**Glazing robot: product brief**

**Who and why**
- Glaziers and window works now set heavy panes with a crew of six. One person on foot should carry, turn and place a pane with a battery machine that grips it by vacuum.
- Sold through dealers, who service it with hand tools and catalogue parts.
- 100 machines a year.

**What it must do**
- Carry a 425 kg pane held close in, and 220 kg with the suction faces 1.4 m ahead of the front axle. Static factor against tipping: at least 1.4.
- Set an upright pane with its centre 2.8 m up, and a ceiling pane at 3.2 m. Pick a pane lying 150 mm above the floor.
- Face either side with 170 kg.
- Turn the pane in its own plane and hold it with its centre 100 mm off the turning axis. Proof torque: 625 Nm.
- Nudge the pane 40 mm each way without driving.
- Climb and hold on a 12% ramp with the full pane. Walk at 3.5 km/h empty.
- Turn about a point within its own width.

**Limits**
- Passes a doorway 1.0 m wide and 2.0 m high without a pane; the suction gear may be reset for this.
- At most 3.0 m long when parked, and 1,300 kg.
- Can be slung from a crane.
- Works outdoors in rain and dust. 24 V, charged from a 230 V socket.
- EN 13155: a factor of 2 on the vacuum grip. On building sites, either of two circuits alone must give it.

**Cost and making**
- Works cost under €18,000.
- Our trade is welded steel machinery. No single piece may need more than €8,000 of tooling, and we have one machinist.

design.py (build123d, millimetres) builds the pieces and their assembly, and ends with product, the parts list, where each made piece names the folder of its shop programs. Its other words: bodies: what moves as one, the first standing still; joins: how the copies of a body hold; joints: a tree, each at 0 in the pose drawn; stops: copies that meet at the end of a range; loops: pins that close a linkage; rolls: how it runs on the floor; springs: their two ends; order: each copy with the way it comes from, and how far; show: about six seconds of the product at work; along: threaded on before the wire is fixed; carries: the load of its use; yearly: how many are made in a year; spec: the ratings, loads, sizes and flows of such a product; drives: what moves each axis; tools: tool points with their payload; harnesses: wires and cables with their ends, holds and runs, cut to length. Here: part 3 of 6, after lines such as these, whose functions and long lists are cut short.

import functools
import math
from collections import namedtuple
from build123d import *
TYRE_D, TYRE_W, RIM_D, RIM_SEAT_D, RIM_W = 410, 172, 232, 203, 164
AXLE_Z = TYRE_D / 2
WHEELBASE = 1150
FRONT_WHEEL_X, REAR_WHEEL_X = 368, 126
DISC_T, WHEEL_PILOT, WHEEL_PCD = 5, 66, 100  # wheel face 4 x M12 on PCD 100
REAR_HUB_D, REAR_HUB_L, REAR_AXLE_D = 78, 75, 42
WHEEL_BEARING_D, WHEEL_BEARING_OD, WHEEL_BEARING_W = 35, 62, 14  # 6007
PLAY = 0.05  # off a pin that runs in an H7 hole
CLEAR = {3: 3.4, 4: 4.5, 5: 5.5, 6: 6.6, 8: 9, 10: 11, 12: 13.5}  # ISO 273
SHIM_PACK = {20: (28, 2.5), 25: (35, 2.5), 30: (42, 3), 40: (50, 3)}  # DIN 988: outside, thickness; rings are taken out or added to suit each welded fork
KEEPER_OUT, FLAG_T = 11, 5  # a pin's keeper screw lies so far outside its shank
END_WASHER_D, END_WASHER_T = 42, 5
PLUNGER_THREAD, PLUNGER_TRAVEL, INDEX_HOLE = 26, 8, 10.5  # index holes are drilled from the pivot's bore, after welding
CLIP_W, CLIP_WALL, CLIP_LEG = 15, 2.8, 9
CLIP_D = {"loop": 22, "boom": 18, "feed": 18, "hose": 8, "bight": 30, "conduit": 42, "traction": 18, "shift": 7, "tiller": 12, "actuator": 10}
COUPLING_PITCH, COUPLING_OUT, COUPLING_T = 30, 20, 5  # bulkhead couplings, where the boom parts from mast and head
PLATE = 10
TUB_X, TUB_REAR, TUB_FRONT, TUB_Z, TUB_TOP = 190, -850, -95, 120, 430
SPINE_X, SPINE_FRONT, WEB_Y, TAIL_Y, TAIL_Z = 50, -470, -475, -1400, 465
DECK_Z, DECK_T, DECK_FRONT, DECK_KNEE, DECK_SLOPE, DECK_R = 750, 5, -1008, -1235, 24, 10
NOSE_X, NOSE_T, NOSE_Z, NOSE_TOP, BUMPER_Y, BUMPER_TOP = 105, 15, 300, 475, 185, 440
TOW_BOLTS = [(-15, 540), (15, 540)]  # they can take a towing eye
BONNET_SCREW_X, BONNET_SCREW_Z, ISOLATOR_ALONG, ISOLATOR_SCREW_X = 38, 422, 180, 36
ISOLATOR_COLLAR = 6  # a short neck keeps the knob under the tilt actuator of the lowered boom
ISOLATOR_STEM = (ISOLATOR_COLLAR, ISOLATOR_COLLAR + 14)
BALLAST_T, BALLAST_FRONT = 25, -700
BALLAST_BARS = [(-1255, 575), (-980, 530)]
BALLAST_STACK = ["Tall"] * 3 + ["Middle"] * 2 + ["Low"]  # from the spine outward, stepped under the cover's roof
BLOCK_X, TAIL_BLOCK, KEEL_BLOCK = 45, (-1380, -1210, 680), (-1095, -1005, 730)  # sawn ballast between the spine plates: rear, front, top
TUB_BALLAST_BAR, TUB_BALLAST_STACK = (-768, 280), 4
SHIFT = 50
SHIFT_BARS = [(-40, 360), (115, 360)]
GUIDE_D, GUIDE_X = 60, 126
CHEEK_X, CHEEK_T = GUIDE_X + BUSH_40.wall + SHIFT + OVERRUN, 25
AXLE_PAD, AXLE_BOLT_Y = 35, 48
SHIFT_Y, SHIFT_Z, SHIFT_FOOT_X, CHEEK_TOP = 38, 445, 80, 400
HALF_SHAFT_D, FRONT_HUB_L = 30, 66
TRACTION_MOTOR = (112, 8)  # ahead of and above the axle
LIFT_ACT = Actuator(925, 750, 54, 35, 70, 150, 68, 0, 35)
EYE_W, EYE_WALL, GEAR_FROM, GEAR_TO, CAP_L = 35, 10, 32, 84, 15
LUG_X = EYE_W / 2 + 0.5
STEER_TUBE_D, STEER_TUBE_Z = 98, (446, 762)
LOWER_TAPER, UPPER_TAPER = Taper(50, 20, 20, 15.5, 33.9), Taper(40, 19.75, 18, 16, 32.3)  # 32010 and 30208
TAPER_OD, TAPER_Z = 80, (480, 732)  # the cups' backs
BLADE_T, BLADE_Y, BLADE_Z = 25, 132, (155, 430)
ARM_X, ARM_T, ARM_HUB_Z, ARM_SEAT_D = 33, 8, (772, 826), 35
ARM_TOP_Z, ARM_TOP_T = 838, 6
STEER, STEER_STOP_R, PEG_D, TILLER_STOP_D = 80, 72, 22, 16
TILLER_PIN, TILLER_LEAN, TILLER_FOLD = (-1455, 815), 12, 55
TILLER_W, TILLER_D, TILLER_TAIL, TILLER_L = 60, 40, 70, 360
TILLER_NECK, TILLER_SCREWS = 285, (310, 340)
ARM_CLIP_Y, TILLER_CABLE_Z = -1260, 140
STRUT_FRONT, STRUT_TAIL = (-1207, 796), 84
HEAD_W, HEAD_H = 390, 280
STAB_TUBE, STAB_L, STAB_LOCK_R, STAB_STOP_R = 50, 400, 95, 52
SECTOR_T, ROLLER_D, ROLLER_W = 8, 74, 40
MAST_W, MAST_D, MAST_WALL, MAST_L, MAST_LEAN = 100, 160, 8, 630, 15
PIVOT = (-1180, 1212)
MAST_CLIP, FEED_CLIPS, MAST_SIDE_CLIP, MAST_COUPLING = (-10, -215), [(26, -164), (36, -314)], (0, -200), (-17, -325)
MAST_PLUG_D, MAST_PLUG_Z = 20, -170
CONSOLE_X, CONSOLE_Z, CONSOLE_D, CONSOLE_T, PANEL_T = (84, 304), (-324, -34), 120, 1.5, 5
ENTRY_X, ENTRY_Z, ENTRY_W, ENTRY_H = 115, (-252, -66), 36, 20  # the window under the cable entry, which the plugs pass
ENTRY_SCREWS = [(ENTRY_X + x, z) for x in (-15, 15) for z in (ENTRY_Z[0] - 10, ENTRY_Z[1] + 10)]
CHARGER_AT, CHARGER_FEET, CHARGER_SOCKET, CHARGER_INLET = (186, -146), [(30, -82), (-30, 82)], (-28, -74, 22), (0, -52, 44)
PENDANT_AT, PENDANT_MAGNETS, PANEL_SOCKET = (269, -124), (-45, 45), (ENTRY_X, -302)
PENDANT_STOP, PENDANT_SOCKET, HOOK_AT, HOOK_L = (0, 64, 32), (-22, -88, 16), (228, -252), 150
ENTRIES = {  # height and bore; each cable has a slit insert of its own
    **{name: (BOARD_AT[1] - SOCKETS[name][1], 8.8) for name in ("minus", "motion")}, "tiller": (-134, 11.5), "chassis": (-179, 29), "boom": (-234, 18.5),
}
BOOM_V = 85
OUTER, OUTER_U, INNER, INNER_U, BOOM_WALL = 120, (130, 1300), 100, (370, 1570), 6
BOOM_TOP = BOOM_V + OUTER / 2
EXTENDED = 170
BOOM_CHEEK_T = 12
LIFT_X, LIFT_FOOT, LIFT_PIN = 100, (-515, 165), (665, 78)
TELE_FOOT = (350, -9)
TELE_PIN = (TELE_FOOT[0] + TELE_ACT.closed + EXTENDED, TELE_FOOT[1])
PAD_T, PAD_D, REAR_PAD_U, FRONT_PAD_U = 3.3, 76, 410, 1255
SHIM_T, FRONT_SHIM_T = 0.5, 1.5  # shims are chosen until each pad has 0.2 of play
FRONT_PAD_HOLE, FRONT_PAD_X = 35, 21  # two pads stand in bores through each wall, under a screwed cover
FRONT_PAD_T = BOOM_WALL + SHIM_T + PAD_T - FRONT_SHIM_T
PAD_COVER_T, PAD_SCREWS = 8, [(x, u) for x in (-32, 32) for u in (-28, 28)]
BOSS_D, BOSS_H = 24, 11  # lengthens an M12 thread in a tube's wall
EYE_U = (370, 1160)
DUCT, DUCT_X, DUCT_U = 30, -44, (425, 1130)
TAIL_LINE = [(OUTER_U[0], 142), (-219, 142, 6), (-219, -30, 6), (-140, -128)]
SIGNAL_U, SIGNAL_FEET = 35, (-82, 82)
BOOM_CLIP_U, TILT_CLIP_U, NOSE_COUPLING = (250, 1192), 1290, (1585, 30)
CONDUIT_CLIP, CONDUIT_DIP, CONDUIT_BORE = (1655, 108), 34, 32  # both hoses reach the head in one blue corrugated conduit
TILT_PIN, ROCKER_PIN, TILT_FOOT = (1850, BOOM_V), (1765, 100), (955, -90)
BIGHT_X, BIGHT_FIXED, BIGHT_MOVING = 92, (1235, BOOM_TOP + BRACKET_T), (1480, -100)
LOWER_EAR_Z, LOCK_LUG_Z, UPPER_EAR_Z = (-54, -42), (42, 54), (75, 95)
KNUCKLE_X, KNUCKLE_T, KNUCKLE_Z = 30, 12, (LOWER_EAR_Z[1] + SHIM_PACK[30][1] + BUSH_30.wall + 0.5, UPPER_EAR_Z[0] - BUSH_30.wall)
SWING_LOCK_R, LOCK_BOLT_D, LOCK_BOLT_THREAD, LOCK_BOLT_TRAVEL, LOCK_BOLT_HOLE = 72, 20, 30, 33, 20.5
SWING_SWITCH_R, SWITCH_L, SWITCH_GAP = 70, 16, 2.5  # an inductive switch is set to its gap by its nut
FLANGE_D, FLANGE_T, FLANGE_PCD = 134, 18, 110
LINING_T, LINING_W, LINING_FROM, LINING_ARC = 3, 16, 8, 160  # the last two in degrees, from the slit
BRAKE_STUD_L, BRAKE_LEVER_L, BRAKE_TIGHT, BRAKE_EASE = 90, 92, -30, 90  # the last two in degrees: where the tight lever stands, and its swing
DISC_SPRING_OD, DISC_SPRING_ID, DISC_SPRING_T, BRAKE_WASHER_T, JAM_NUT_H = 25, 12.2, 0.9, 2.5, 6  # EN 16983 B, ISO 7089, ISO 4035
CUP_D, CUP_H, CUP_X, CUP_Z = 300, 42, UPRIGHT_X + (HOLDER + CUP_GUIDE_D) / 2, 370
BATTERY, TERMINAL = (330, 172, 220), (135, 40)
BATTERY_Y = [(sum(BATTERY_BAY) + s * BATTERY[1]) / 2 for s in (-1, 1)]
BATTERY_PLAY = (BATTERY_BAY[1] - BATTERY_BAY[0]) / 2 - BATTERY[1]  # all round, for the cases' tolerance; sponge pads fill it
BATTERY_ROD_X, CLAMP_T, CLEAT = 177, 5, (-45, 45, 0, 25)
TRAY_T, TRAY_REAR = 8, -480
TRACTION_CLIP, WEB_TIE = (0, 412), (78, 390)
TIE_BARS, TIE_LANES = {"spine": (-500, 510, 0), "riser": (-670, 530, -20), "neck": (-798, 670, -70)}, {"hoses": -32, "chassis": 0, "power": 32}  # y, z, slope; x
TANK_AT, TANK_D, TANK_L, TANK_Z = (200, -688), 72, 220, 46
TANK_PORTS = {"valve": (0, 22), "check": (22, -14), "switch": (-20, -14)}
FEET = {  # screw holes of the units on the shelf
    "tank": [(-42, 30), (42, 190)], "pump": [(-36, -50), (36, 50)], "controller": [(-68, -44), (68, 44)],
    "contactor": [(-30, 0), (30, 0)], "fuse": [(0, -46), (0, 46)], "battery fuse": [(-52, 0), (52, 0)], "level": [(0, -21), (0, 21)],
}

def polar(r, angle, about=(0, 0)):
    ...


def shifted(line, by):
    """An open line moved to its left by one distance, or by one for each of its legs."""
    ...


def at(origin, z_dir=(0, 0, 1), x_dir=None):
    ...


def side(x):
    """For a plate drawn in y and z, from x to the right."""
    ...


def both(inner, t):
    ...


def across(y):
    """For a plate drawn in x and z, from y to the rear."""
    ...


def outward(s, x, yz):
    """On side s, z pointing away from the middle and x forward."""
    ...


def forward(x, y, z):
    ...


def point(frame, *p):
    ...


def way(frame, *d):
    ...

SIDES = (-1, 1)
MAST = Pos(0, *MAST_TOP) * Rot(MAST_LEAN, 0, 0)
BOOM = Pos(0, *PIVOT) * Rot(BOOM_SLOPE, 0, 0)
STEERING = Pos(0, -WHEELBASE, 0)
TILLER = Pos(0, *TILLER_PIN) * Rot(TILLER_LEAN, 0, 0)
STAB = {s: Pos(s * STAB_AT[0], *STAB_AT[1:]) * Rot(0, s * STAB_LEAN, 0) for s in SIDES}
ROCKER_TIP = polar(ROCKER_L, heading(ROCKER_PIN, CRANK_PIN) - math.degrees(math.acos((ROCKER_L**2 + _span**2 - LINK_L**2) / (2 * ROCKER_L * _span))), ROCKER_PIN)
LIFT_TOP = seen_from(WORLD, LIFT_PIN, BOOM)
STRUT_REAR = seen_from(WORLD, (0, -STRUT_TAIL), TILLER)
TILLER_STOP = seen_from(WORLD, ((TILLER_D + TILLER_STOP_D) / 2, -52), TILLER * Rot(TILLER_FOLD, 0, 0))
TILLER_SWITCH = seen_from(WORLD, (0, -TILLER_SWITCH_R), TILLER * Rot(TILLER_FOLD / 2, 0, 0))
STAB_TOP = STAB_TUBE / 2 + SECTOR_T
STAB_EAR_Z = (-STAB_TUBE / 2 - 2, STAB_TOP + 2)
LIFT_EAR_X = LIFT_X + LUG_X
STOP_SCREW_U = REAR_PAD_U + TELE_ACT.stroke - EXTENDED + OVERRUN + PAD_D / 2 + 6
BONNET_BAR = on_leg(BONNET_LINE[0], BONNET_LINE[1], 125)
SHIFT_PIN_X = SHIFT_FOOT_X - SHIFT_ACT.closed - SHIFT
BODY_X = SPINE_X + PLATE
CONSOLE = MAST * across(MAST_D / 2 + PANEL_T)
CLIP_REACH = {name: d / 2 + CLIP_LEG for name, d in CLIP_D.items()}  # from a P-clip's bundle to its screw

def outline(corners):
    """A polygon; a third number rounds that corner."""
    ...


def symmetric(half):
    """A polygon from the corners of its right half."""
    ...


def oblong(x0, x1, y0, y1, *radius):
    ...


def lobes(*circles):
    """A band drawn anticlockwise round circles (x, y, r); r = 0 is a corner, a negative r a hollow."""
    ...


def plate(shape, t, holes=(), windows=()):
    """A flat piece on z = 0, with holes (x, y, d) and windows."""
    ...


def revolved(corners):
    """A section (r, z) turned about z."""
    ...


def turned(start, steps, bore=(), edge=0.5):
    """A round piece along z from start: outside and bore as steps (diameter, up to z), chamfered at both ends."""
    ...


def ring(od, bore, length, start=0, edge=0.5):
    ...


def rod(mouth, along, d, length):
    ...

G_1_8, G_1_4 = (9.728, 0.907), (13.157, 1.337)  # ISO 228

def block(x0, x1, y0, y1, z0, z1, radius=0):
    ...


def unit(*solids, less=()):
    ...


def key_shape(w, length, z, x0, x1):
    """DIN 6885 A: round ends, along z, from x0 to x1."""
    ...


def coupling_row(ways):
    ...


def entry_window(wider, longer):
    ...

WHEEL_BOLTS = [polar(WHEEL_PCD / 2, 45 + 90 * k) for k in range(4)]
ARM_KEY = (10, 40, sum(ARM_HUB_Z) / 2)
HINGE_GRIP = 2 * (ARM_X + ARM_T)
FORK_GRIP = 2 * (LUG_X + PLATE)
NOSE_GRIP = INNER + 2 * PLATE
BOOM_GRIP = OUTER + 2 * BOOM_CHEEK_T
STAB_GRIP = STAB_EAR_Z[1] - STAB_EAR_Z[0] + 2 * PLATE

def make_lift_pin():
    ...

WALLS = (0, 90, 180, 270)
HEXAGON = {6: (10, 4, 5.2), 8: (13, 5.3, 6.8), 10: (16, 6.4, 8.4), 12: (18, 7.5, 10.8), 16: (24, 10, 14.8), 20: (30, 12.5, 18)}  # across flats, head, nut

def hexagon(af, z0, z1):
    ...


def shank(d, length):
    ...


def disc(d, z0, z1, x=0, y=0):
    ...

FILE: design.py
def make_lock_bolt_body(grip, travel):
    """z = 0 under its hexagon; grip is the length of the tapped hole."""
    top = travel + 7
    outside = [turned(0.5 - grip, [(LOCK_BOLT_THREAD, top)], edge=1.5), hexagon(36, 0, 12)]
    return unit(*outside, less=[disc(LOCK_BOLT_D, -grip, -4), disc(23, -4, travel), disc(12.1, 0, top)])


def make_lock_bolt_pin(grip, travel):
    r, tip, top = (LOCK_BOLT_D - 0.1) / 2, -grip - travel, travel + 7
    knob = [(6, top + 0.3), (11, top + 0.3), (11, top + 8, 3), (22, top + 10, 2), (22, top + 18, 5), (0, top + 20)]
    return revolved([(0, tip), (r - 1.5, tip), (r, tip + 2), (r, -4), (11.4, -4), (11.4, 0), (6, 0), *knob])


def make_brake_lining():
    """Its chamfer leads it onto the flange."""
    r = FLANGE_D / 2
    section = outline([(r, 0), (r + LINING_T, 0), (r + LINING_T, LINING_W), (r + 1, LINING_W), (r, LINING_W - 1)])
    with BuildPart() as lining:
        with BuildSketch(Plane.XZ):
            add(section)
        revolve(axis=Axis.Z, revolution_arc=LINING_ARC)
    return lining.part


def make_brake_lever():
    """z = 0 under its collar; the arm points to +x."""
    with BuildPart() as arm:
        for x, z, w, h in ((0, 25, 15, 12), (28, 31, 13.5, 10.5), (60, 43.5, 16, 11), (BRAKE_LEVER_L, 49, 17, 10)):
            with BuildSketch(Plane.YZ.offset(x)):
                with Locations((0, z)):
                    Ellipse(w / 2, h / 2)
        loft()
        fillet(arm.edges().group_by(Axis.X)[-1], 2.5)
    return unit(shank(12, BRAKE_STUD_L), revolved([(0, 0), (9.25, 0), (9.25, 9), (12.5, 9), (11, 36, 2), (0, 36)]), arm.part)


def make_disc_spring():
    """Pressed flat, as it is under the tight lever."""
    return ring(DISC_SPRING_OD, DISC_SPRING_ID, DISC_SPRING_T, edge=0)


def make_sleeve_plunger():
    """Drawn locked, with z = 0 on its boss."""
    knob = revolved([(0, 6), (7, 6), (7, 24, 4), (12.5, 29, 2), (12.5, 38, 5), (0, 42)])
    return unit(turned(-22, [(8, -BOSS_H), (12, 0)]), hexagon(14, 0, 6), knob)


def make_shoulder_screw():
    return unit(turned(-20, [(6, -10.2), (7.97, 0), (13, 5.5)]), less=[hexagon(4, 2, 5.5)])


def make_lock_knob():
    """Star knob M12: its flat point, on z = 0, takes up the sleeve's play."""
    return unit(turned(0, [(12, 21), (20, 31), (50, 47)]), less=[disc(16, 31, 47, *polar(28, a)) for a in range(0, 360, 60)])


def make_push_in_fitting():
    return unit(disc(G_1_8[0], -7, 0), hexagon(13, 0, 8), disc(13, 8, 20), less=[disc(6, -7, 20)])


COUPLING_ENDS = {"lower": -20, "upper": 18}


def make_bulkhead_connector():
    """z = 0 under its hexagon."""
    return unit(shank(16, -COUPLING_ENDS["lower"]), hexagon(22, 0, 6), disc(15, 6, COUPLING_ENDS["upper"]))


def make_bulkhead_union():
    return unit(make_bulkhead_connector(), less=[disc(6, *COUPLING_ENDS.values())])


def make_push_in_elbow():
    body = [disc(G_1_4[0], -8, 0), hexagon(17, 0, 5), disc(15, 5, 24), rod((0, 0, 16), (1, 0, 0), 14, 24)]
    return unit(*body, less=[disc(7, -8, 20), rod((0, 0, 16), (1, 0, 0), 6, 24)])


# ======== Bought: wheels and drives

RIM_LINE = [(RIM_D / 2, RIM_W / 2 - 3), (RIM_SEAT_D / 2, RIM_W / 2 - 9), (RIM_SEAT_D / 2, 52), (89, 38), (89, 0)]


def mirrored(line):
    return line + [(r, -z, *rest) for r, z, *rest in line[::-1] if z]


def make_rim():
    outside = mirrored(RIM_LINE[:-1])
    inside = shifted(outside, -3)
    web = [(inside[3][0], 0), (WHEEL_PILOT / 2, 0), (WHEEL_PILOT / 2, -DISC_T), (inside[3][0], -DISC_T)]
    valve = rod((92, 0, 44), (-0.6, 0, 0.8), 8, 30)
    return unit(revolved(outside + (inside[:4] + web + inside[4:])[::-1]), valve, less=[disc(CLEAR[12], -DISC_T, 0, *p) for p in WHEEL_BOLTS])


def make_tyre():
    r, w = TYRE_D / 2, TYRE_W / 2
    ribs = [p for z in (14, 40) for p in ((r, z - 2), (r - 3, z - 1), (r - 3, z + 1), (r, z + 2))]
    half = [*ribs, (r - 3, w - 3, 36), (145, w + 1, 100), *RIM_LINE[:-1]]
    return revolved(mirrored(half))


def eye(z, d=20):
    return rod((-EYE_W / 2, 0, z), (1, 0, 0), d + 2 * EYE_WALL, EYE_W), rod((-EYE_W, 0, z), (1, 0, 0), d + PLAY, 2 * EYE_W)


def nut_floor(a):
    return a.closed - a.bare - CAP_L - a.stroke - 25


def gland(a):
    """Where the cable leaves an actuator, z outward."""
    if a.cable:
        return at((a.cable * (a.motor / 2 + 11), -a.offset * (a.cable < 0), (GEAR_FROM + GEAR_TO) / 2), (a.cable, 0, 0))
    return Pos(0, -a.offset, GEAR_TO + a.can + 10)


def make_actuator_motor(a):
    """Rear eye, spur gearbox and motor; the eye's pin lies along x, the motor at -y."""
    (lug, hole), r = eye(0, a.foot), a.foot / 2 + EYE_WALL
    gearbox = Pos(0, 0, GEAR_FROM) * plate(lobes((0, 0, a.tube / 2 + 4), (0, -a.offset, a.motor / 2 + 1)), GEAR_TO - GEAR_FROM)
    can = Pos(0, -a.offset) * revolved([(0, GEAR_TO), (a.motor / 2, GEAR_TO), (a.motor / 2, GEAR_TO + a.can, 6), (0, GEAR_TO + a.can)])
    return unit(lug, block(-EYE_W / 2, EYE_W / 2, -r, r, 0, GEAR_FROM), gearbox, can, gland(a) * disc(16, -14, 0), less=[hole])


def make_actuator_tube(a):
    """The extruded tube with its wiper cap, and the screw inside it."""
    top, half = a.closed - a.bare, a.tube / 2
    room = [ring(a.tube - 8, 20, a.stroke + 25, nut_floor(a), 0), disc(a.rod + 0.1, top - CAP_L, top)]
    return unit(block(-half, half, -half, half, GEAR_TO, top - CAP_L + 3, 20), disc(a.tube, top - CAP_L + 3, top), less=room)


def make_actuator_rod(a):
    lug, hole = eye(a.closed)
    low = nut_floor(a)
    return unit(turned(low, [(a.tube - 8.1, low + 25), (a.rod, a.closed - 25), (a.rod - 5, a.closed - 12)]), lug, less=[hole, disc(20.2, low, a.closed - 40)])

def make_transaxle_case():
    (y, z), end = TRACTION_MOTOR, FRONT_WHEEL_X - FRONT_HUB_L - 6
    gearbox = side(60) * plate(lobes((0, 0, 78), (y, z, 64)), 80)
    pads = [block(x, x + CHEEK_T, -62, 62, -AXLE_PAD, AXLE_PAD) for x in (CHEEK_X, -CHEEK_X - CHEEK_T)]
    holes = [disc(CLEAR[12], -AXLE_PAD, AXLE_PAD, s * (CHEEK_X + CHEEK_T / 2), k * AXLE_BOLT_Y) for s in SIDES for k in SIDES]
    return unit(rod((-end, 0, 0), (1, 0, 0), 60, 2 * end), gearbox, *pads, less=[*holes, *[rod((s * end, 0, 0), (-s, 0, 0), 38.1, 140) for s in SIDES]])


def make_traction_motor():
    """With its brake, along z from the gearbox; the leads leave the box at -x."""
    return unit(turned(0, [(126, 190), (100, 235)], edge=3), block(-68, -30, -52, -20, 60, 100))


def make_half_shaft():
    """z = 0 at the hub's shoulder."""
    end = FRONT_HUB_L - 1
    return unit(turned(-147, [(38, 0), (HALF_SHAFT_D - 0.02, end)], edge=1), less=[disc(12, end - 26, end), key_shape(8, 50, FRONT_HUB_L / 2, HALF_SHAFT_D / 2 - 4, 20)])


def strut_eye():
    return rod((-5, 0, 0), (1, 0, 0), 15, 10), rod((-6, 0, 0), (1, 0, 0), 8.1, 12)


def make_gas_spring_tube():
    lug, hole = strut_eye()
    return unit(lug, disc(8, 5, 24), turned(24, [(18, 145)], edge=2), less=[hole, disc(15, 30, 122), disc(8.1, 122, 145)])


def make_gas_spring_rod():
    lug, hole = strut_eye()
    return unit(lug, disc(8, 5, 123), disc(14.9, 123, 135), less=[hole])


TILLER_HEAD_ROWS = [  # height, width, depth
    (0, 86, 60), (18, 96, 65), (33, 142, 70), (48, 188, 75), (85, 226, 80), (116, 208, 80), (132, 160, 79), (150, 114, 78), (180, 101, 77), (212, 99, 74), (245, 98, 70),
]
BUTTERFLY_X, BUTTERFLY_Z = 50, 232
TILLER_LOOP = [(70, 44), (135, 56), (174, 115), (HEAD_W / 2 - 14, 160), (152, 192), (95, 203), (40, 205)]


def make_tiller_head():
    """z = 0 at the neck, which takes the tiller tube."""
    with BuildPart() as head:
        for z, w, d in TILLER_HEAD_ROWS:
            with BuildSketch(Plane.XY.offset(z)):
                RectangleRounded(w, d, 22)
        loft()
        for s in SIDES:
            path = Edge.make_spline([Vector(s * x, 0, z) for x, z in TILLER_LOOP])
            with BuildSketch(Plane(path @ 0, z_dir=path % 0)):
                Circle(14)
            sweep(path=path)
    socket = block(-TILLER_W / 2 - 0.2, TILLER_W / 2 + 0.2, -TILLER_D / 2 - 0.2, TILLER_D / 2, 0, TILLER_L - TILLER_NECK, 5)
    screws = [rod((0, TILLER_D / 2 + depth, z - TILLER_NECK), (0, 1, 0), d, 30) for z in TILLER_SCREWS for depth, d in ((0, CLEAR[6]), (7, 13))]
    hub, seats = rod((-BUTTERFLY_X, 0, BUTTERFLY_Z), (1, 0, 0), 22, 2 * BUTTERFLY_X), [rod((s * BUTTERFLY_X, 0, BUTTERFLY_Z), (s, 0, 0), 30, 5) for s in SIDES]
    return unit(head.part, hub, less=[socket, *screws, *seats])


def make_belly_button():
    return unit(side(-48) * plate(outline([(-35, 0), (35, 0), (30, HEAD_H - 245, 18), (-42, HEAD_H - 245, 18)]), 96))


def make_butterfly():
    return unit(disc(26, 0, 12), Pos(0, 0, 12) * plate(lobes((-30, 10, 6), (0, 0, 12), (30, 10, 6), (0, 52, -42)), 42))


# ======== Bought: electrics and vacuum

def footed(kind, base, *solids):
    """A unit on a base 4 thick with holes for M5."""
    return unit(block(*base, 0, 4, 3), *solids, less=[disc(CLEAR[5], 0, 4, *p) for p in FEET[kind]])


def stud(d, x, y, z):
    """A terminal on the face at z: its nut leaves room for the lugs."""
    return Pos(x, y, z) * unit(disc(d, 0, 5 + d), hexagon(HEXAGON[d][0], 4, 4 + 0.7 * d))


def make_battery():
    """A handle lies sunk in its lid at each end."""
    (l, w, h), (x, y) = BATTERY, TERMINAL
    terminals = [solid for s in SIDES for solid in (disc(20, h, h + 6, s * x, y), stud(8, s * x, y, h + 6))]
    wells = [Pos(s * 100, -20, h) * unit(block(-22, 22, -50, 50, -30, 0, 8), less=[block(-7, 7, -50, 50, -8, 0)]) for s in SIDES]
    return unit(block(-l / 2, l / 2, -w / 2, w / 2, 0, h, 8), *terminals, less=wells)


def make_battery_pad():
    return plate(oblong(*CLEAT), BATTERY_PLAY)


FUSE_STUDS = {"in": (0, -24, 20), "125 A": (11, 24, 20), "20 A": (-11, 24, 20)}
BATTERY_FUSE_STUDS = {"in": (-30, 0, 18), "150 A": (0, 0, 18), "15 A": (30, 0, 18)}
CONTACTOR_STUDS = {"in": (0, 17, 60), "out": (0, -17, 60)}
CONTROLLER_STUDS = {"B+": (-26, 18, 46), "B-": (-2, 18, 46), "M1": (22, 18, 46), "M2": (46, 18, 46)}
CONTROLLER_SOCKETS = {"logic": (38, -34, 42), "brake": (38, -8, 42), "inhibit": (-40, -8, 42)}
ISOLATOR_STUDS = {"in": (0, 15, -45), "out": (0, -15, -45)}


def make_fuse_box():
    return footed("fuse", (-22, 22, -54, 54), block(-21, 21, -36, 36, 4, 20, 3), block(-19, 19, -11, 11, 20, 28), *[stud(6 if name == "20 A" else 8, *p) for name, p in FUSE_STUDS.items()])


def make_battery_fuse():
    return footed("battery fuse", (-60, 60, -17, 17), block(-43, 43, -16, 16, 4, 18, 3), *[stud(6 if name == "15 A" else 8, *p) for name, p in BATTERY_FUSE_STUDS.items()])


def make_contactor():
    return footed("contactor", (-37, 37, -22, 22), block(-22, 22, -28, 28, 4, 60, 5), *[stud(8, *p) for p in CONTACTOR_STUDS.values()])


def make_traction_controller():
    sockets = [block(x - 18, x + 18, y - 10, y + 10, 36, z) for x, y, z in CONTROLLER_SOCKETS.values()]
    terminals = [solid for x, y, z in CONTROLLER_STUDS.values() for solid in (disc(16, 36, z, x, y), stud(6, x, y, z))]
    return footed("controller", (-75, 75, -52, 52), block(-61, 61, -50, 50, 4, 36, 5), *sockets, *terminals)


def make_isolator():
    """Its flange lies under the panel, at z = 0."""
    body = [block(-44, 44, -22, 22, -8, 0, 10), disc(54, -45, -8), disc(24, 0, ISOLATOR_COLLAR), disc(8, *ISOLATOR_STEM), *[Pos(*p) * Rot(180, 0, 0) * stud(8, 0, 0, 0) for p in ISOLATOR_STUDS.values()]]
    return unit(*body, less=[disc(5, -8, 0, s * ISOLATOR_SCREW_X) for s in SIDES])


def make_isolator_knob():
    return revolved([(0, 17), (4, 17), (4, 0), (14, 0), (16, 12), (30, 16, 2), (30, 32, 9), (0, 36)])


def make_stop_switch():
    return unit(disc(29.5, 0, 11), disc(22, -14, 0))


def make_stop_contacts():
    return unit(ring(29, 22, 14 - CONSOLE_T, -14, 0), block(-15, 15, -20, 20, -47, -14))


def make_stop_button():
    return revolved([(0, 11), (11, 11), (11, 20), (20, 24), (20, 36, 6), (0, 39)])


def make_key_switch():
    return unit(make_stop_switch(), disc(18, 11, 20))


def make_switch_key():
    bow = symmetric([(4, 20), (4, 25), (12, 27, 3), (12, 46, 8)])
    return unit(side(-1) * plate(bow, 2, [(0, 40, 5)]))


def make_charger():
    """Its mains inlet, IEC 60320 C14, lies below the fins."""
    fins = [block(x - 1, x + 1, -28, 70, 40, 48) for x in range(-35, 36, 10)]
    inlet = Pos(*CHARGER_INLET)
    body = [block(-40, 40, -90, 90, 0, 5, 3), block(-40, 40, -74, 74, 5, 40, 3), inlet * block(-15, 15, -11, 11, -4, 0, 2), *fins]
    return unit(*body, less=[inlet * block(-12, 12, -8, 8, -16, 0, 2), *[disc(CLEAR[5], 0, 5, *p) for p in CHARGER_FEET]])


def make_inlet_cap():
    """Its rubber plug is squeezed by 0.2 all round in the C14 inlet."""
    return unit(block(-12.2, 12.2, -8.2, 8.2, -6, 0, 2), block(-15, 15, -17, 11, 0, 3, 2))


def make_cable_entry():
    """A split frame that closes round the cables; it lies under z = 0."""
    holes = [*[(ENTRY_X, z, d) for z, d in ENTRIES.values()], *[(*p, CLEAR[5]) for p in ENTRY_SCREWS]]
    return unit(Pos(0, 0, -ENTRY_H) * plate(entry_window(5, 17), ENTRY_H, holes))


PANEL_SOCKET_ENDS = (-10, 14)


def make_pendant_socket():
    return unit(shank(16, -PANEL_SOCKET_ENDS[0]), hexagon(19, 0, 4), disc(14, 4, PANEL_SOCKET_ENDS[1]))


LEVEL_SOCKET = (26, 0, 14)


def make_inclinometer():
    return footed("level", (-20, 20, -28, 28), block(-18, 18, -14, 14, 4, 24, 3), rod(LEVEL_SOCKET, (-1, 0, 0), 12, 8))


def make_pendant():
    """The window above its keys shows load, vacuum and the batteries' charge."""
    keys = [block(x - 12, x + 12, y - 8, y + 8, 32, 34, 3) for x in (-16, 16) for y in range(-64, 21, 21)]
    recesses = [block(-28, 28, 33, 47, 31, 32, 2), *[disc(30.1, 0, 5, 0, y) for y in PENDANT_MAGNETS], Pos(*PENDANT_STOP) * make_pendant_stop()]
    return unit(block(-38, 38, -80, 80, 0, 32, 8), *keys, rod(PENDANT_SOCKET, (0, 1, 0), 14, 8), less=recesses)


def make_pendant_magnet():
    return turned(0, [(30, 5)], edge=0.2)


def make_pendant_stop():
    return revolved([(0, -7), (10, -7), (10, -3), (8, -3), (8, 8), (15, 10), (15, 20, 4), (0, 22)])


LOAD_PIN_SOCKET, VACUUM_SENSOR_L = (-18, 0, 18), 32


def make_load_pin():
    """It has a lift pin's sizes, and its amplifier in the head."""
    return unit(make_lift_pin(), disc(26, FLAG_T, 28), rod(LOAD_PIN_SOCKET, (1, 0, 0), 9, 8))


def inductive_switch(target):
    """z = 0 under its nut; what it senses lies so far below."""
    return unit(turned(SWITCH_GAP - target, [(12, SWITCH_L)]), hexagon(17, 0, 4))


def make_swing_switch():
    return inductive_switch(KNUCKLE_Z[0] - LOWER_EAR_Z[0])


def make_tiller_switch():
    return inductive_switch(ARM_X + ARM_T - TILLER_W / 2)


def make_vacuum_sensor():
    return unit(disc(G_1_8[0], -7, 0), hexagon(14, 0, 8), disc(14, 8, VACUUM_SENSOR_L), less=[disc(3, -7, 4)])


def make_alarm_sounder():
    return unit(block(-20, 20, -90, 90, 0, 4, 8), turned(4, [(34, 30)], edge=2), rod((20, 0, 12), (-1, 0, 0), 10, 8), less=[disc(CLEAR[3], 0, 4, 0, y) for y in SIGNAL_FEET])


def make_alarm_lamp():
    return revolved([(0, 4), (14, 4), (13, 36, 9), (0, 36)])


def make_vacuum_pump():
    """Its port points to -y."""
    head = block(-28, 28, -62, -12, 4, 66, 6)
    return footed("pump", (-43, 43, -62, 62), head, rod((0, -12, 31), (0, 1, 0), 56, 80), rod((0, -62, 36), (0, -1, 0), 14, 16))


def make_vacuum_tank():
    """Along y from its rear end; the ports are in the front."""
    shell = forward(0, 0, TANK_Z) * revolved([(0, 0), (TANK_D / 2, 0, 12), (TANK_D / 2, TANK_L, 3), (0, TANK_L)])
    feet = [solid for _, y in FEET["tank"] for solid in (block(-49, 49, y - 12, y + 12, 0, 4, 3), block(-18, 18, y - 12, y + 12, 4, 12))]
    ports = [rod((x, TANK_L, TANK_Z + z), (0, -1, 0), G_1_4[0], 13) for x, z in TANK_PORTS.values()]
    return unit(shell, *feet, less=[rod((0, 8, TANK_Z), (0, 1, 0), TANK_D - 5, TANK_L - 20), *ports, *[disc(CLEAR[5], 0, 4, *p) for p in FEET["tank"]]])


def make_check_valve():
    return unit(disc(G_1_4[0], -9, 0), hexagon(17, 0, 22), disc(14, 22, 38), less=[disc(6, -9, 38)])


def make_vacuum_switch():
    return unit(disc(G_1_4[0], -9, 0), hexagon(22, 0, 10), disc(24, 10, 45), less=[disc(4, -9, 5)])


def make_grip_valve():
    """In line along z, its coil at -y; a sintered vent lets air into the cups."""
    body = [disc(G_1_4[0], -9, 0), block(-13, 13, -13, 13, 0, 46), block(-14, 14, -48, -13, 8, 38, 3), rod((13, 0, 23), (1, 0, 0), 10, 8)]
    return unit(*body, less=[disc(6, -9, 46), disc(G_1_4[0], 35, 46)])


def make_vacuum_filter():
    return unit(turned(-9, [(G_1_4[0], 0), (24, 42), (14, 55)]), less=[disc(6, -9, 55), disc(18, 4, 38)])


def make_vacuum_gauge():
    return unit(disc(G_1_8[0], -7, 0), hexagon(14, 0, 14), disc(40, 14, 36), less=[disc(36, 34, 36), disc(3, -7, 10)])


CUP_PORT_R = 58


def make_cup_plate():
    """z = 0 at the back of its boss."""
    body = revolved([(0, 0), (24, 0), (27, 12), (80, 12), (82, 14), (102, 14), (102, 30), (0, 30)])
    return unit(body, less=[disc(16, 0, 25), disc(G_1_4[0], 12, 30, CUP_PORT_R)])


def make_cup_seal():
    r = CUP_D / 2
    return revolved([(102, 14), (96, 14), (96, 11, 1), (106, 11, 4), (125, 17, 10), (r, CUP_H - 3), (r, CUP_H), (r - 10, CUP_H), (118, 33), (85, 33), (85, 30), (102, 30)])


# ======== How it goes together: each copy's place, body and joins, in the order of assembly

PLACES, BODIES, JOINS, ORDER = {}, {"chassis": []}, [], []
UP, DOWN, AHEAD, BEHIND, RIGHT, LEFT = (0, 0, 1), (0, 0, -1), (0, 1, 0), (0, -1, 0), (1, 0, 0), (-1, 0, 0)
HAND = {-1: "left", 1: "right"}
OUT = {-1: LEFT, 1: RIGHT}
FLIP = Rot(0, 180, 0)


def copy_of(name, body, place):
    PLACES.setdefault(name, []).append(place)
    BODIES.setdefault(body, []).append(f"{name}-{len(PLACES[name])}")
    return BODIES[body][-1]


def step(copies, come, travel=40):
    """come: the way it comes from, or a list of moves from its place outward."""
    ORDER.append({"put": copies, "path": come} if isinstance(come[0], (tuple, list)) else {"put": copies, "from": come, "travel": travel})


def join(kind, a, *others):
    JOINS.extend([a, other, kind] for other in others)


def fit(name, body, place, come=None, travel=40, **joins):
    """One copy in one step; it comes along its own z unless another way is given."""
    copy = copy_of(name, body, place)
    step([copy], come or way(place, *UP), travel)
    for kind, others in joins.items():
        join(kind, copy, *([others] if isinstance(others, str) else others))
    return copy


def fit_unit(parts, come, travel=40):
    copies = [copy_of(*part) for part in parts]
    step(copies, come, travel)
    return copies


def as_group(name, first, come, travel=40):
    """All steps since the one that put first are done aside."""
    k = next(k for k, s in enumerate(ORDER) if first in s.get("put", ()))
    ORDER[k:] = [{"group": name, "steps": ORDER[k:]}]
    step(["@" + name], come, travel)


def fit_bushes(size, body, frame, z0, z1, seat):
    return [fit(f"Bush {size}", body, place, press=seat) for place in (frame * Pos(0, 0, z0) * FLIP, frame * Pos(0, 0, z1))]


def fit_pin(name, body, place, d, grip, flag=False, clip=True):
    """The shims lie under a plain head, or behind the circlip if the head is screwed down."""
    shims = SHIM_PACK[d][1]
    if not flag:
        fit(f"Shim pack {d}", body, place, travel=14)
        place = place * Pos(0, 0, shims)
    copy = fit(name, body, place, travel=grip + 8)
    if flag:
        fit("Cap screw M6x12", body, place * Pos(d / 2 + KEEPER_OUT, 0, FLAG_T), travel=15)
    if flag and clip:
        fit(f"Shim pack {d}", body, place * Pos(0, 0, -grip) * FLIP, travel=14)
    if clip:
        fit(f"Circlip {d}", body, place * Pos(0, 0, -grip - shims - 0.25) * FLIP, travel=9, snap=copy)
    return copy


def fit_end_washer(body, place):
    fit("End washer", body, place)
    fit("Hex bolt M12x25", body, place * Pos(0, 0, END_WASHER_T), travel=60)


def fit_plunger(body, lock, end, depth):
    """Its thread ends at end, depth under the face on which its lock nut bears."""
    fit("Thin nut M16x1.5", body, end * Pos(0, 0, depth), travel=10)
    place = end * Pos(0, 0, PLUNGER_THREAD)
    return fit_unit([("Index plunger body", body, place), ("Index plunger pin", lock, place)], way(place, *UP), depth + PLUNGER_TRAVEL + 9)


def fit_wheel(body, centre):
    _, tyre = fit_unit([("Rim", body, centre), ("Tyre", body, centre)], way(centre, *UP), 200)
    for p in WHEEL_BOLTS:
        fit("Hex bolt M12x20", body, centre * Pos(*p), travel=25)
    return tyre


def fit_actuator(name, fixed, moving, place, out, come, travel=40):
    return fit_unit([(f"{name} actuator motor", fixed, place), (f"{name} actuator tube", fixed, place), (f"{name} actuator rod", moving, place * Pos(0, 0, out))], come, travel)


CLIPS, PORTS = {}, {}


def fit_clip(name, size, body, place):
    clip = fit(f"P-clip {CLIP_D[size]}", body, place)
    fit("Button screw M6x8", body, place * Pos(CLIP_REACH[size], 0, 2))
    CLIPS[name] = {"by": clip, "at": point(place, 0, 0, CLIP_D[size] / 2 + CLIP_WALL), "along": way(place, *AHEAD)}


def fit_port(name, body, place):
    PORTS[name] = {"on": fit("Push-in fitting", body, place, travel=10), "by": "fitting", "at": point(place, 0, 0, 20), "out": way(place, *UP)}


def fit_couplings(where, body, ways):
    for name, p in zip(ways, coupling_row(len(ways))):
        place = COUPLINGS[where] * Pos(*p, COUPLING_T)
        piece, by = ("Bulkhead connector", "M12 8") if name == "sensors" else ("Bulkhead union", "fitting")
        copy = fit(piece, body, place, travel=25)
        fit("Thin nut M16x1.5", body, COUPLINGS[where] * Pos(*p) * FLIP, travel=20)
        for level, z in COUPLING_ENDS.items():
            PORTS[f"{name} {where} {level}"] = {"on": copy, "by": by, "at": point(place, 0, 0, z), "out": way(place, *(UP if z > 0 else DOWN))}


def toward(a, b, x_dir=RIGHT):
    return at((0, *a), (0, b[0] - a[0], b[1] - a[1]), x_dir)


def stab_plate(s, z, t):
    """For a plate drawn with +x toward the chassis."""
    return STAB[s] * (Pos(0, 0, z) if s < 0 else Pos(0, 0, z + t) * FLIP)


# ---- Chassis weldment
floor = fit("Floor plate", "chassis", Pos(0, 0, TUB_Z))
rear_wall = fit("Rear wall", "chassis", across(TUB_REAR + PLATE), weld=floor)
lift_lugs = {s: [fit("Lift lug", "chassis", both(x, PLATE)[s > 0], UP, weld=floor) for x in (LIFT_X - LUG_X - PLATE, LIFT_EAR_X)] for s in SIDES}
spine = [fit("Spine plate", "chassis", place, UP, 400, weld=[floor, rear_wall]) for place in both(SPINE_X, PLATE)]
keel = fit("Keel plate", "chassis", Pos(0, 0, TAIL_Z - PLATE))
for name, (rear, front, _) in (("Tail ballast", TAIL_BLOCK), ("Keel ballast", KEEL_BLOCK)):
    fit(name, "chassis", Pos(0, (rear + front) / 2, 0), weld=keel)
as_group("keel", keel, BEHIND, 560)
join("weld", keel, *spine, rear_wall)
mast = fit("Mast", "chassis", MAST, travel=300, weld=spine)
tail = fit("Tail plate", "chassis", across(TAIL_Y + PLATE), weld=[*spine, keel])
deck = fit("Deck", "chassis", side(-BODY_X), [(0, 0, 3), (0, -450, 0)], weld=[*spine, tail])
steering_tube = fit("Steering tube", "chassis", STEERING, DOWN, 330, weld=[keel, deck])
peg = fit("Steering peg", "chassis", STEERING * Pos(0, STEER_STOP_R, DECK_Z + DECK_T), weld=deck)
TIE_FRAMES = {name: Pos(0, y, z) * Rot(slope, 0, 0) for name, (y, z, slope) in TIE_BARS.items()}
tie_bars = {name: fit("Tie bar", "chassis", place, UP, 300, weld=spine) for name, place in TIE_FRAMES.items()}
fit("Bonnet bar", "chassis", BONNET_BAR * Pos(0, 0, -PLATE), weld=spine)
mast_cap = fit("Mast cap", "chassis", MAST, weld=mast)
lugs = [fit("Mast lug", "chassis", MAST * place, OUT[s], weld=[mast, mast_cap]) for s, place in zip(SIDES, both(13, 20))]
pivot_boss = fit("Pivot boss", "chassis", outward(1, 0, PIVOT), travel=120, weld=lugs)
console_plate = fit("Console plate", "chassis", CONSOLE, way(MAST, *AHEAD), weld=mast)
fit("Cable hook", "chassis", MAST * Pos(0, MAST_D / 2 + PANEL_T, HOOK_AT[1]) * side(HOOK_AT[0] - PANEL_T / 2), way(MAST, *AHEAD), weld=console_plate)
COUPLINGS = {"mast": MAST * Pos(MAST_COUPLING[0], MAST_D / 2, MAST_COUPLING[1]), "nose": BOOM * at((NOSE_GRIP / 2, *NOSE_COUPLING), UP, BEHIND)}
fit("Mast coupling plate", "chassis", COUPLINGS["mast"], way(MAST, *AHEAD), weld=mast)
for s, place in zip(SIDES, both(TUB_X, PLATE)):
    web = fit("Cross web", "chassis", at((s * BODY_X, WEB_Y + PLATE * (s > 0), 0), (0, -s, 0), OUT[s]), OUT[s], 140, weld=[floor, spine[s > 0], *lift_lugs[s]])
    wall = fit("Side plate", "chassis", place, OUT[s], weld=[floor, rear_wall, web])
    fit("Upper stabiliser ear", "chassis", stab_plate(s, STAB_EAR_Z[1], PLATE), OUT[s], weld=wall)
    fit("Lower stabiliser ear", "chassis", stab_plate(s, STAB_EAR_Z[0] - PLATE, PLATE), OUT[s], weld=wall)
bulkhead = fit("Bulkhead", "chassis", across(TUB_FRONT), AHEAD, weld=["Side plate-1", "Side plate-2"])
tray = fit("Battery tray", "chassis", Pos(0, 0, TUB_Z - TRAY_T))
cleats = {(y, s): fit("Battery cleat", "chassis", Pos(0, y, TUB_Z) * both(BATTERY[0] / 2 + BATTERY_PLAY, 5)[s > 0], UP, weld=tray) for y in BATTERY_Y for s in SIDES}
as_group("battery tray", tray, DOWN)
join("weld", tray, floor, bulkhead, "Side plate-1", "Side plate-2")
nose = [fit(f"{HAND[s].title()} nose plate", "chassis", place, AHEAD, weld=bulkhead) for s, place in zip(SIDES, both(NOSE_X, NOSE_T))]
SHIFT_FORK = [across(SHIFT_Y - LUG_X), across(SHIFT_Y + LUG_X + PLATE)]
for place in SHIFT_FORK:
    fit("Shift lug", "chassis", place, LEFT, weld=nose[1])
guides = [fit("Guide tube", "chassis", outward(1, 0, p), travel=260, weld=nose) for p in SHIFT_BARS]
fit("Bumper", "chassis", across(BUMPER_Y + PLATE), AHEAD, weld=nose)
fit_bushes(40, "chassis", outward(1, 0, PIVOT), 2.5 - OUTER / 2, OUTER / 2 - 2.5, pivot_boss)
for p, guide in zip(SHIFT_BARS, guides):
    fit_bushes(40, "chassis", outward(1, 0, p), -GUIDE_X, GUIDE_X, guide)
for p in TOW_BOLTS:
    fit("Hex bolt M10x16", "chassis", across(TAIL_Y) * Pos(*p))
fit("Hole plug", "chassis", MAST * across(-MAST_D / 2) * Pos(0, MAST_PLUG_Z), travel=12, press=mast)
fit_clip("traction", "traction", "chassis", at((TRACTION_CLIP[0], TUB_FRONT, TRACTION_CLIP[1]), AHEAD, LEFT))

# ---- Side shift, transaxle and front wheels
for p in SHIFT_BARS:
    fit("Shift bar", "axle", outward(1, 0, p), travel=420)
axle_cheeks = [fit("Axle cheek", "axle", side(-CHEEK_X - CHEEK_T))]
for place in SHIFT_FORK:
    fit("Axle lug", "axle", place, UP, weld=axle_cheeks[0])
as_group("left axle cheek", axle_cheeks[0], LEFT)
axle_cheeks.append(fit("Axle cheek", "axle", side(CHEEK_X)))
for s in SIDES:
    for p in SHIFT_BARS:
        fit_end_washer("axle", outward(s, CHEEK_X + CHEEK_T, p))
SHIFT_DRIVE = at((SHIFT_FOOT_X, SHIFT_Y, SHIFT_Z), LEFT, BEHIND)
shift_actuator = fit_actuator("Shift", "shift tube", "shift rod", SHIFT_DRIVE, SHIFT, UP, 150)
for body, x in (("chassis", SHIFT_FOOT_X), ("axle", SHIFT_PIN_X)):
    fit_pin("Fork pin", body, forward(x, SHIFT_Y + FORK_GRIP / 2, SHIFT_Z), 20, FORK_GRIP)
MOTOR = outward(-1, -60, (TRACTION_MOTOR[0], AXLE_Z + TRACTION_MOTOR[1]))
SHAFTS = {s: outward(s, FRONT_WHEEL_X + 1 - FRONT_HUB_L, (0, AXLE_Z)) for s in SIDES}
transaxle, traction_motor, *half_shafts = fit_unit([("Transaxle case", "axle", Pos(0, 0, AXLE_Z)), ("Traction motor", "axle", MOTOR), *[("Half shaft", f"{HAND[s]} front wheel", SHAFTS[s]) for s in SIDES]], DOWN, 200)
TYRES = {}
for s in SIDES:
    body, centre = f"{HAND[s]} front wheel", outward(s, FRONT_WHEEL_X, (0, AXLE_Z))
    for k in SIDES:
        fit("Hex bolt M12x90", "axle", at((s * (CHEEK_X + CHEEK_T / 2), k * AXLE_BOLT_Y, AXLE_Z - AXLE_PAD), DOWN, AHEAD), travel=95)
    fit("Key 8x7x50", body, SHAFTS[s] * Pos(HALF_SHAFT_D / 2 - 4, 0, FRONT_HUB_L / 2), AHEAD, 10)
    fit("Front hub", body, centre * Pos(0, 0, -DISC_T), travel=70)
    fit_end_washer(body, centre * Pos(0, 0, 1))
    TYRES[body] = fit_wheel(body, centre)

# ---- Steering and rear wheels
TAPERS = [STEERING * Pos(0, 0, TAPER_Z[0]) * FLIP, STEERING * Pos(0, 0, TAPER_Z[1])]
for level, place in zip(("Lower", "Upper"), TAPERS):
    cup, _ = fit_unit([(f"{level} taper bearing cup", "chassis", place), (f"{level} taper bearing cone", "steering", place)], way(place, *UP))
    join("press", cup, steering_tube)
fit("Shaft seal", "chassis", STEERING * Pos(0, 0, STEER_TUBE_Z[0] + 2), DOWN, 15, press=steering_tube)
blade = fit("Steering blade", "steering", STEERING * side(-BLADE_T / 2))
fit("Steering spindle", "steering", STEERING, travel=100, weld=blade)
fit("Rear axle", "steering", outward(1, 0, (-WHEELBASE, AXLE_Z)), travel=180, weld=blade)
as_group("steering fork", blade, DOWN, 400)
fit("Slotted nut KM8", "steering", TAPERS[1] * Pos(0, 0, UPPER_TAPER.width), travel=80)
fit("Dust cap", "chassis", STEERING * Pos(0, 0, STEER_TUBE_Z[1]), travel=75, press=steering_tube)
fit("Key 10x8x40", "steering", STEERING * Pos(ARM_SEAT_D / 2 - 5, 0, ARM_KEY[2]), RIGHT, 10)
arm_hub = fit("Arm hub", "steering", STEERING)
steering_stop = fit("Steering stop", "steering", STEERING * Pos(0, 0, ARM_HUB_Z[0]), DOWN, weld=arm_hub)
arm_cheeks = [fit(name, "steering", place, OUT[s], weld=[arm_hub, steering_stop]) for name, s, place in zip(("Arm cheek", "Switch cheek"), SIDES, both(ARM_X, ARM_T))]
arm_top = fit("Arm top", "steering", Pos(0, 0, ARM_TOP_Z))
fit("Arm tab", "steering", side(5.1), DOWN, weld=arm_top)
as_group("arm top", arm_top, UP, 90)
join("weld", arm_top, *arm_cheeks)
tiller_stop = fit("Tiller stop", "steering", outward(1, 0, TILLER_STOP), travel=90, weld=arm_cheeks)
as_group("steering arm", arm_hub, UP, 60)
fit_end_washer("steering", STEERING * Pos(0, 0, ARM_HUB_Z[1]))
fit_clip("arm", "tiller", "steering", Pos(0, ARM_CLIP_Y, ARM_TOP_Z + ARM_TOP_T))
for s in SIDES:
    body, centre = f"{HAND[s]} rear wheel", outward(s, REAR_WHEEL_X, (-WHEELBASE, AXLE_Z))
    face = centre * Pos(0, 0, -DISC_T)
    hub = fit("Rear hub", body, face)
    for z, come in ((-REAR_HUB_L, OUT[-s]), (-WHEEL_BEARING_W, OUT[s])):
        outer, _ = fit_unit([("Wheel bearing outer ring", body, face * Pos(0, 0, z)), ("Wheel bearing inner ring", "steering", face * Pos(0, 0, z))], come, 25)
        join("press", outer, hub)
        if come != OUT[s]:
            fit("Hub spacer", "steering", face * Pos(0, 0, z + WHEEL_BEARING_W), travel=70)
    as_group(f"{HAND[s]} rear hub", hub, OUT[s], 120)
    fit_end_washer("steering", face)
    TYRES[body] = fit_wheel(body, centre)

# ---- Tiller
tiller = fit("Tiller tube", "tiller", TILLER)
boss = fit("Tiller boss", "tiller", outward(1, 0, TILLER_PIN), travel=70, weld=tiller)
fit("Tiller tab", "tiller", TILLER * side(5.1), way(TILLER, *DOWN), weld=tiller)
fit("Tiller backing", "tiller", TILLER * across(TILLER_D / 2 - 3), way(TILLER, *UP), 70, weld=tiller)
fit_bushes(20, "tiller", outward(1, 0, TILLER_PIN), 2 - ARM_X, ARM_X - 2, boss)
fit("Tiller grommet", "tiller", TILLER * forward(0, TILLER_D / 2, TILLER_CABLE_Z), travel=10)
gas_spring = fit_unit([("Gas spring tube", "strut tube", toward(STRUT_FRONT, STRUT_REAR)), ("Gas spring rod", "strut rod", toward(STRUT_REAR, STRUT_FRONT))], LEFT)
fit("Shoulder screw", "tiller", outward(-1, 5.1, STRUT_REAR), travel=25)
as_group("tiller", tiller, BEHIND, 300)
fit_pin("Hinge pin", "steering", outward(1, HINGE_GRIP / 2, TILLER_PIN), 20, HINGE_GRIP)
fit("Shoulder screw", "steering", outward(-1, 5.1, STRUT_FRONT), travel=60)
tiller_switch = fit("Tiller switch", "steering", outward(1, ARM_X + ARM_T, TILLER_SWITCH), travel=20)

# ---- Ballast
for k in range(TUB_BALLAST_STACK):
    for place in both(BODY_X + k * BALLAST_T, BALLAST_T):
        fit("Tub ballast", "chassis", place, UP, 300)
fit("Ballast rod", "chassis", outward(1, 185, TUB_BALLAST_BAR), travel=400)
for p in BALLAST_BARS:
    fit("Ballast bar", "chassis", outward(1, 0, p), travel=300)
for s in SIDES:
    fit("Lock nut M16", "chassis", outward(s, BODY_X + TUB_BALLAST_STACK * BALLAST_T, TUB_BALLAST_BAR), travel=45)
    for k, height in enumerate(BALLAST_STACK):
        fit(f"{height} ballast", "chassis", both(BODY_X + k * BALLAST_T, BALLAST_T)[s > 0], OUT[s], 180)
    for p in BALLAST_BARS:
        fit("Lock nut M16", "chassis", outward(s, BODY_X + len(BALLAST_STACK) * BALLAST_T, p))

# ---- Lift actuators
LIFT_DRIVES, lift_actuators, load_pins = {s: Pos(s * LIFT_X, 0, 0) * toward(LIFT_FOOT, LIFT_TOP) for s in SIDES}, {}, {}
for s in SIDES:
    lift_actuators[s] = fit_actuator("Lift", f"{HAND[s]} lift tube", f"{HAND[s]} lift rod", LIFT_DRIVES[s], math.dist(LIFT_FOOT, LIFT_TOP) - LIFT_ACT.closed, UP, 320)
    load_pins[s] = fit_pin("Load pin", "chassis", outward(s, LIFT_EAR_X + PLATE, LIFT_FOOT), 20, 140, flag=True, clip=False)

# ---- Stabilisers
LOCKS, STABILISER_STOPS = {}, {}

for s in SIDES:
    body, along = f"{HAND[s]} stabiliser", STAB[s] * across(0)
    arm = fit("Stabiliser tube", body, along)
    sector = fit("Stabiliser sector", body, stab_plate(s, STAB_TUBE / 2, SECTOR_T), way(STAB[s], *UP), weld=arm)
    boss = fit("Stabiliser boss", body, STAB[s], travel=65, weld=[arm, sector])
    end = fit("Stabiliser end", body, along * Pos(0, 0, STAB_L))
    fit("Roller axle", body, along * Pos(0, 0, STAB_L + PLATE), weld=end)
    as_group(f"{HAND[s]} roller axle", end, BEHIND)
    join("weld", end, arm)
    fit_bushes(25, body, STAB[s], -STAB_TUBE / 2, STAB_TOP, boss)
    fit("Roller", f"{HAND[s]} roller", along * Pos(0, 0, STAB_L + PLATE + 0.2), travel=45)
    fit_end_washer(body, along * Pos(0, 0, STAB_L + PLATE + ROLLER_W + 0.4))
    as_group(body, arm, way(STAB[s], s, 0, 0), 160)
    fit_pin("Stabiliser pin", "chassis", STAB[s] * Pos(0, 0, STAB_EAR_Z[1] + PLATE), 25, STAB_GRIP)
    dowel = fit("Stop dowel", "chassis", STAB[s] * Pos(0, -STAB_STOP_R, STAB_EAR_Z[1] + PLATE - 18), press=f"Upper stabiliser ear-{SIDES.index(s) + 1}")
    STABILISER_STOPS[s] = [sector, dowel]

# ---- Outer boom; the whole boom is built and wired on trestles, and then hung on the mast
TUBES = BOOM * forward(0, 0, BOOM_V)
BOOM_UP, BOOM_DOWN, BOOM_AHEAD = way(BOOM, *UP), way(BOOM, *DOWN), way(BOOM, *AHEAD)


def on_wall(size, angle, u):
    return TUBES * at((*polar(size / 2, angle), u), (*polar(1, angle), 0), (*polar(1, angle + 90), 0))


outer_boom = fit("Outer boom", "boom", TUBES)
for place in both(LUG_X, PLATE):
    fit("Telescope lug", "boom", BOOM * place, BOOM_DOWN, weld=outer_boom)
boom_cheeks = []
for s in SIDES:
    cheek = fit("Boom cheek", "boom", BOOM * both(OUTER / 2, BOOM_CHEEK_T)[s > 0], OUT[s], weld=outer_boom)
    fit("Lift boss", "boom", BOOM * outward(s, BOOM_GRIP / 2, LIFT_PIN), weld=cheek)
    bridge = fit("Lift bridge", "boom", BOOM * at((s * BOOM_GRIP / 2, LIFT_PIN[0], BOOM_TOP - BOOM_CHEEK_T), UP, OUT[s]), weld=cheek)
    fit("Lift ear", "boom", BOOM * both(LIFT_EAR_X, PLATE)[s > 0], OUT[s], weld=bridge)
    boom_cheeks.append(cheek)
fit("Boom tail", "boom", BOOM * side(-OUTER / 2), way(BOOM, *BEHIND), 400, weld=boom_cheeks)
for place in (Pos(0, EYE_U[0], BOOM_TOP) * side(-7.5), Pos(0, EYE_U[1], BOOM_TOP) * across(7.5)):
    fit("Lifting eye", "boom", BOOM * place, BOOM_UP, weld=outer_boom)
duct = fit("Cable duct", "boom", BOOM * forward(DUCT_X, 0, BOOM_TOP + DUCT / 2), BOOM_UP, weld=outer_boom)
fit("Conduit bracket", "boom", BOOM * Pos(0, 0, BOOM_TOP), weld=outer_boom)
fit("Stop boss", "boom", on_wall(OUTER, 270, STOP_SCREW_U), weld=outer_boom)
for s, u in zip(SIDES, DUCT_U):
    fit("Duct bush", "boom", BOOM * at((DUCT_X, u, BOOM_TOP + DUCT / 2), (0, s, 0), RIGHT), travel=12, press=duct)
for clip, u, v in zip(("loop", "boom"), BOOM_CLIP_U, (BOOM_TOP, BIGHT_FIXED[1])):
    fit_clip(clip, clip, "boom", BOOM * Pos(DUCT_X, u, v))
fit_clip("bight top", "bight", "boom", BOOM * at((BIGHT_X, *BIGHT_FIXED), UP, LEFT))
SIGNAL = BOOM * Pos(0, SIGNAL_U, TAIL_LINE[0][1])
sounder, *_ = fit_unit([("Alarm sounder", "boom", SIGNAL), *[("Alarm lamp", "boom", SIGNAL * Pos(0, s * 52, 0)) for s in SIDES]], BOOM_UP)
for u in SIGNAL_FEET:
    fit("Cap screw M3x8", "boom", SIGNAL * Pos(0, u, 4))

# ---- Inner boom and its actuators
inner_boom = fit("Inner boom", "inner boom", TUBES)
fit("Boom end", "inner boom", TUBES * Pos(0, 0, INNER_U[1]), weld=inner_boom)
nose_cheeks = []
for s, place in zip(SIDES, both(INNER / 2, PLATE)):
    cheek = fit("Nose cheek", "inner boom", BOOM * place)
    for name, p in (("Tilt foot boss", TILT_FOOT), ("Nose boss", TELE_PIN)):
        fit(name, "inner boom", BOOM * outward(s, LUG_X, p), OUT[-s], weld=cheek)
    as_group(f"{HAND[s]} nose cheek", cheek, OUT[s], 60)
    nose_cheeks.append(cheek)
join("weld", inner_boom, *nose_cheeks)
fit("Conduit shelf", "inner boom", BOOM * Pos(0, 0, BIGHT_MOVING[1] - 6), RIGHT, weld=nose_cheeks[1])
fit("Nose coupling plate", "inner boom", COUPLINGS["nose"], RIGHT, weld=nose_cheeks[1])
fit_clip("bight foot", "bight", "inner boom", BOOM * at((BIGHT_X, *BIGHT_MOVING), UP, LEFT))
fit_clip("tilt clip", "actuator", "inner boom", BOOM * at((BIGHT_X, TILT_CLIP_U, BIGHT_MOVING[1] - 6), DOWN, LEFT))
fit_couplings("nose", "inner boom", ("sensors", "red", "blue"))
fit_clip("conduit", "conduit", "inner boom", BOOM * at((-NOSE_GRIP / 2, *CONDUIT_CLIP), LEFT, (0, *polar(1, -90 - CONDUIT_DIP))))
for a in WALLS:
    fit("Rear shim", "inner boom", on_wall(INNER, a, REAR_PAD_U))
    fit("Rear pad", "inner boom", on_wall(INNER + 2 * SHIM_T, a, REAR_PAD_U), press=inner_boom)
as_group("inner boom", inner_boom, BOOM_AHEAD, 950)
for a in WALLS:
    wall = on_wall(OUTER, a, FRONT_PAD_U)
    for s in SIDES:
        fit("Front pad", "boom", wall * Pos(s * FRONT_PAD_X, 0, -FRONT_SHIM_T - FRONT_PAD_T), travel=15)
        fit("Front shim", "boom", wall * Pos(s * FRONT_PAD_X, 0, -FRONT_SHIM_T), travel=15)
    fit("Pad cover", "boom", wall, travel=15)
    for p in PAD_SCREWS:
        fit("Pad screw", "boom", wall * Pos(*p, PAD_COVER_T), travel=20)
fit("Hex bolt M12x20", "boom", on_wall(OUTER, 270, STOP_SCREW_U) * Pos(0, 0, BOSS_H))  # keeps the inner boom in while its actuator is off
TELE_DRIVE, TILT_DRIVE = BOOM * toward(TELE_FOOT, TELE_PIN, LEFT), BOOM * toward(TILT_FOOT, ROCKER_TIP, LEFT)
telescope_actuator = fit_actuator("Telescope", "telescope tube", "telescope rod", TELE_DRIVE, EXTENDED, BOOM_DOWN, 170)
ORDER[-1]["aside"] = {copy: way(BOOM, 0, 300, 0) for copy in BODIES["inner boom"]}
fit_pin("Fork pin", "boom", BOOM * outward(1, FORK_GRIP / 2, TELE_FOOT), 20, FORK_GRIP)
fit_pin("Nose pin", "inner boom", BOOM * outward(1, NOSE_GRIP / 2, TELE_PIN), 20, NOSE_GRIP, flag=True)
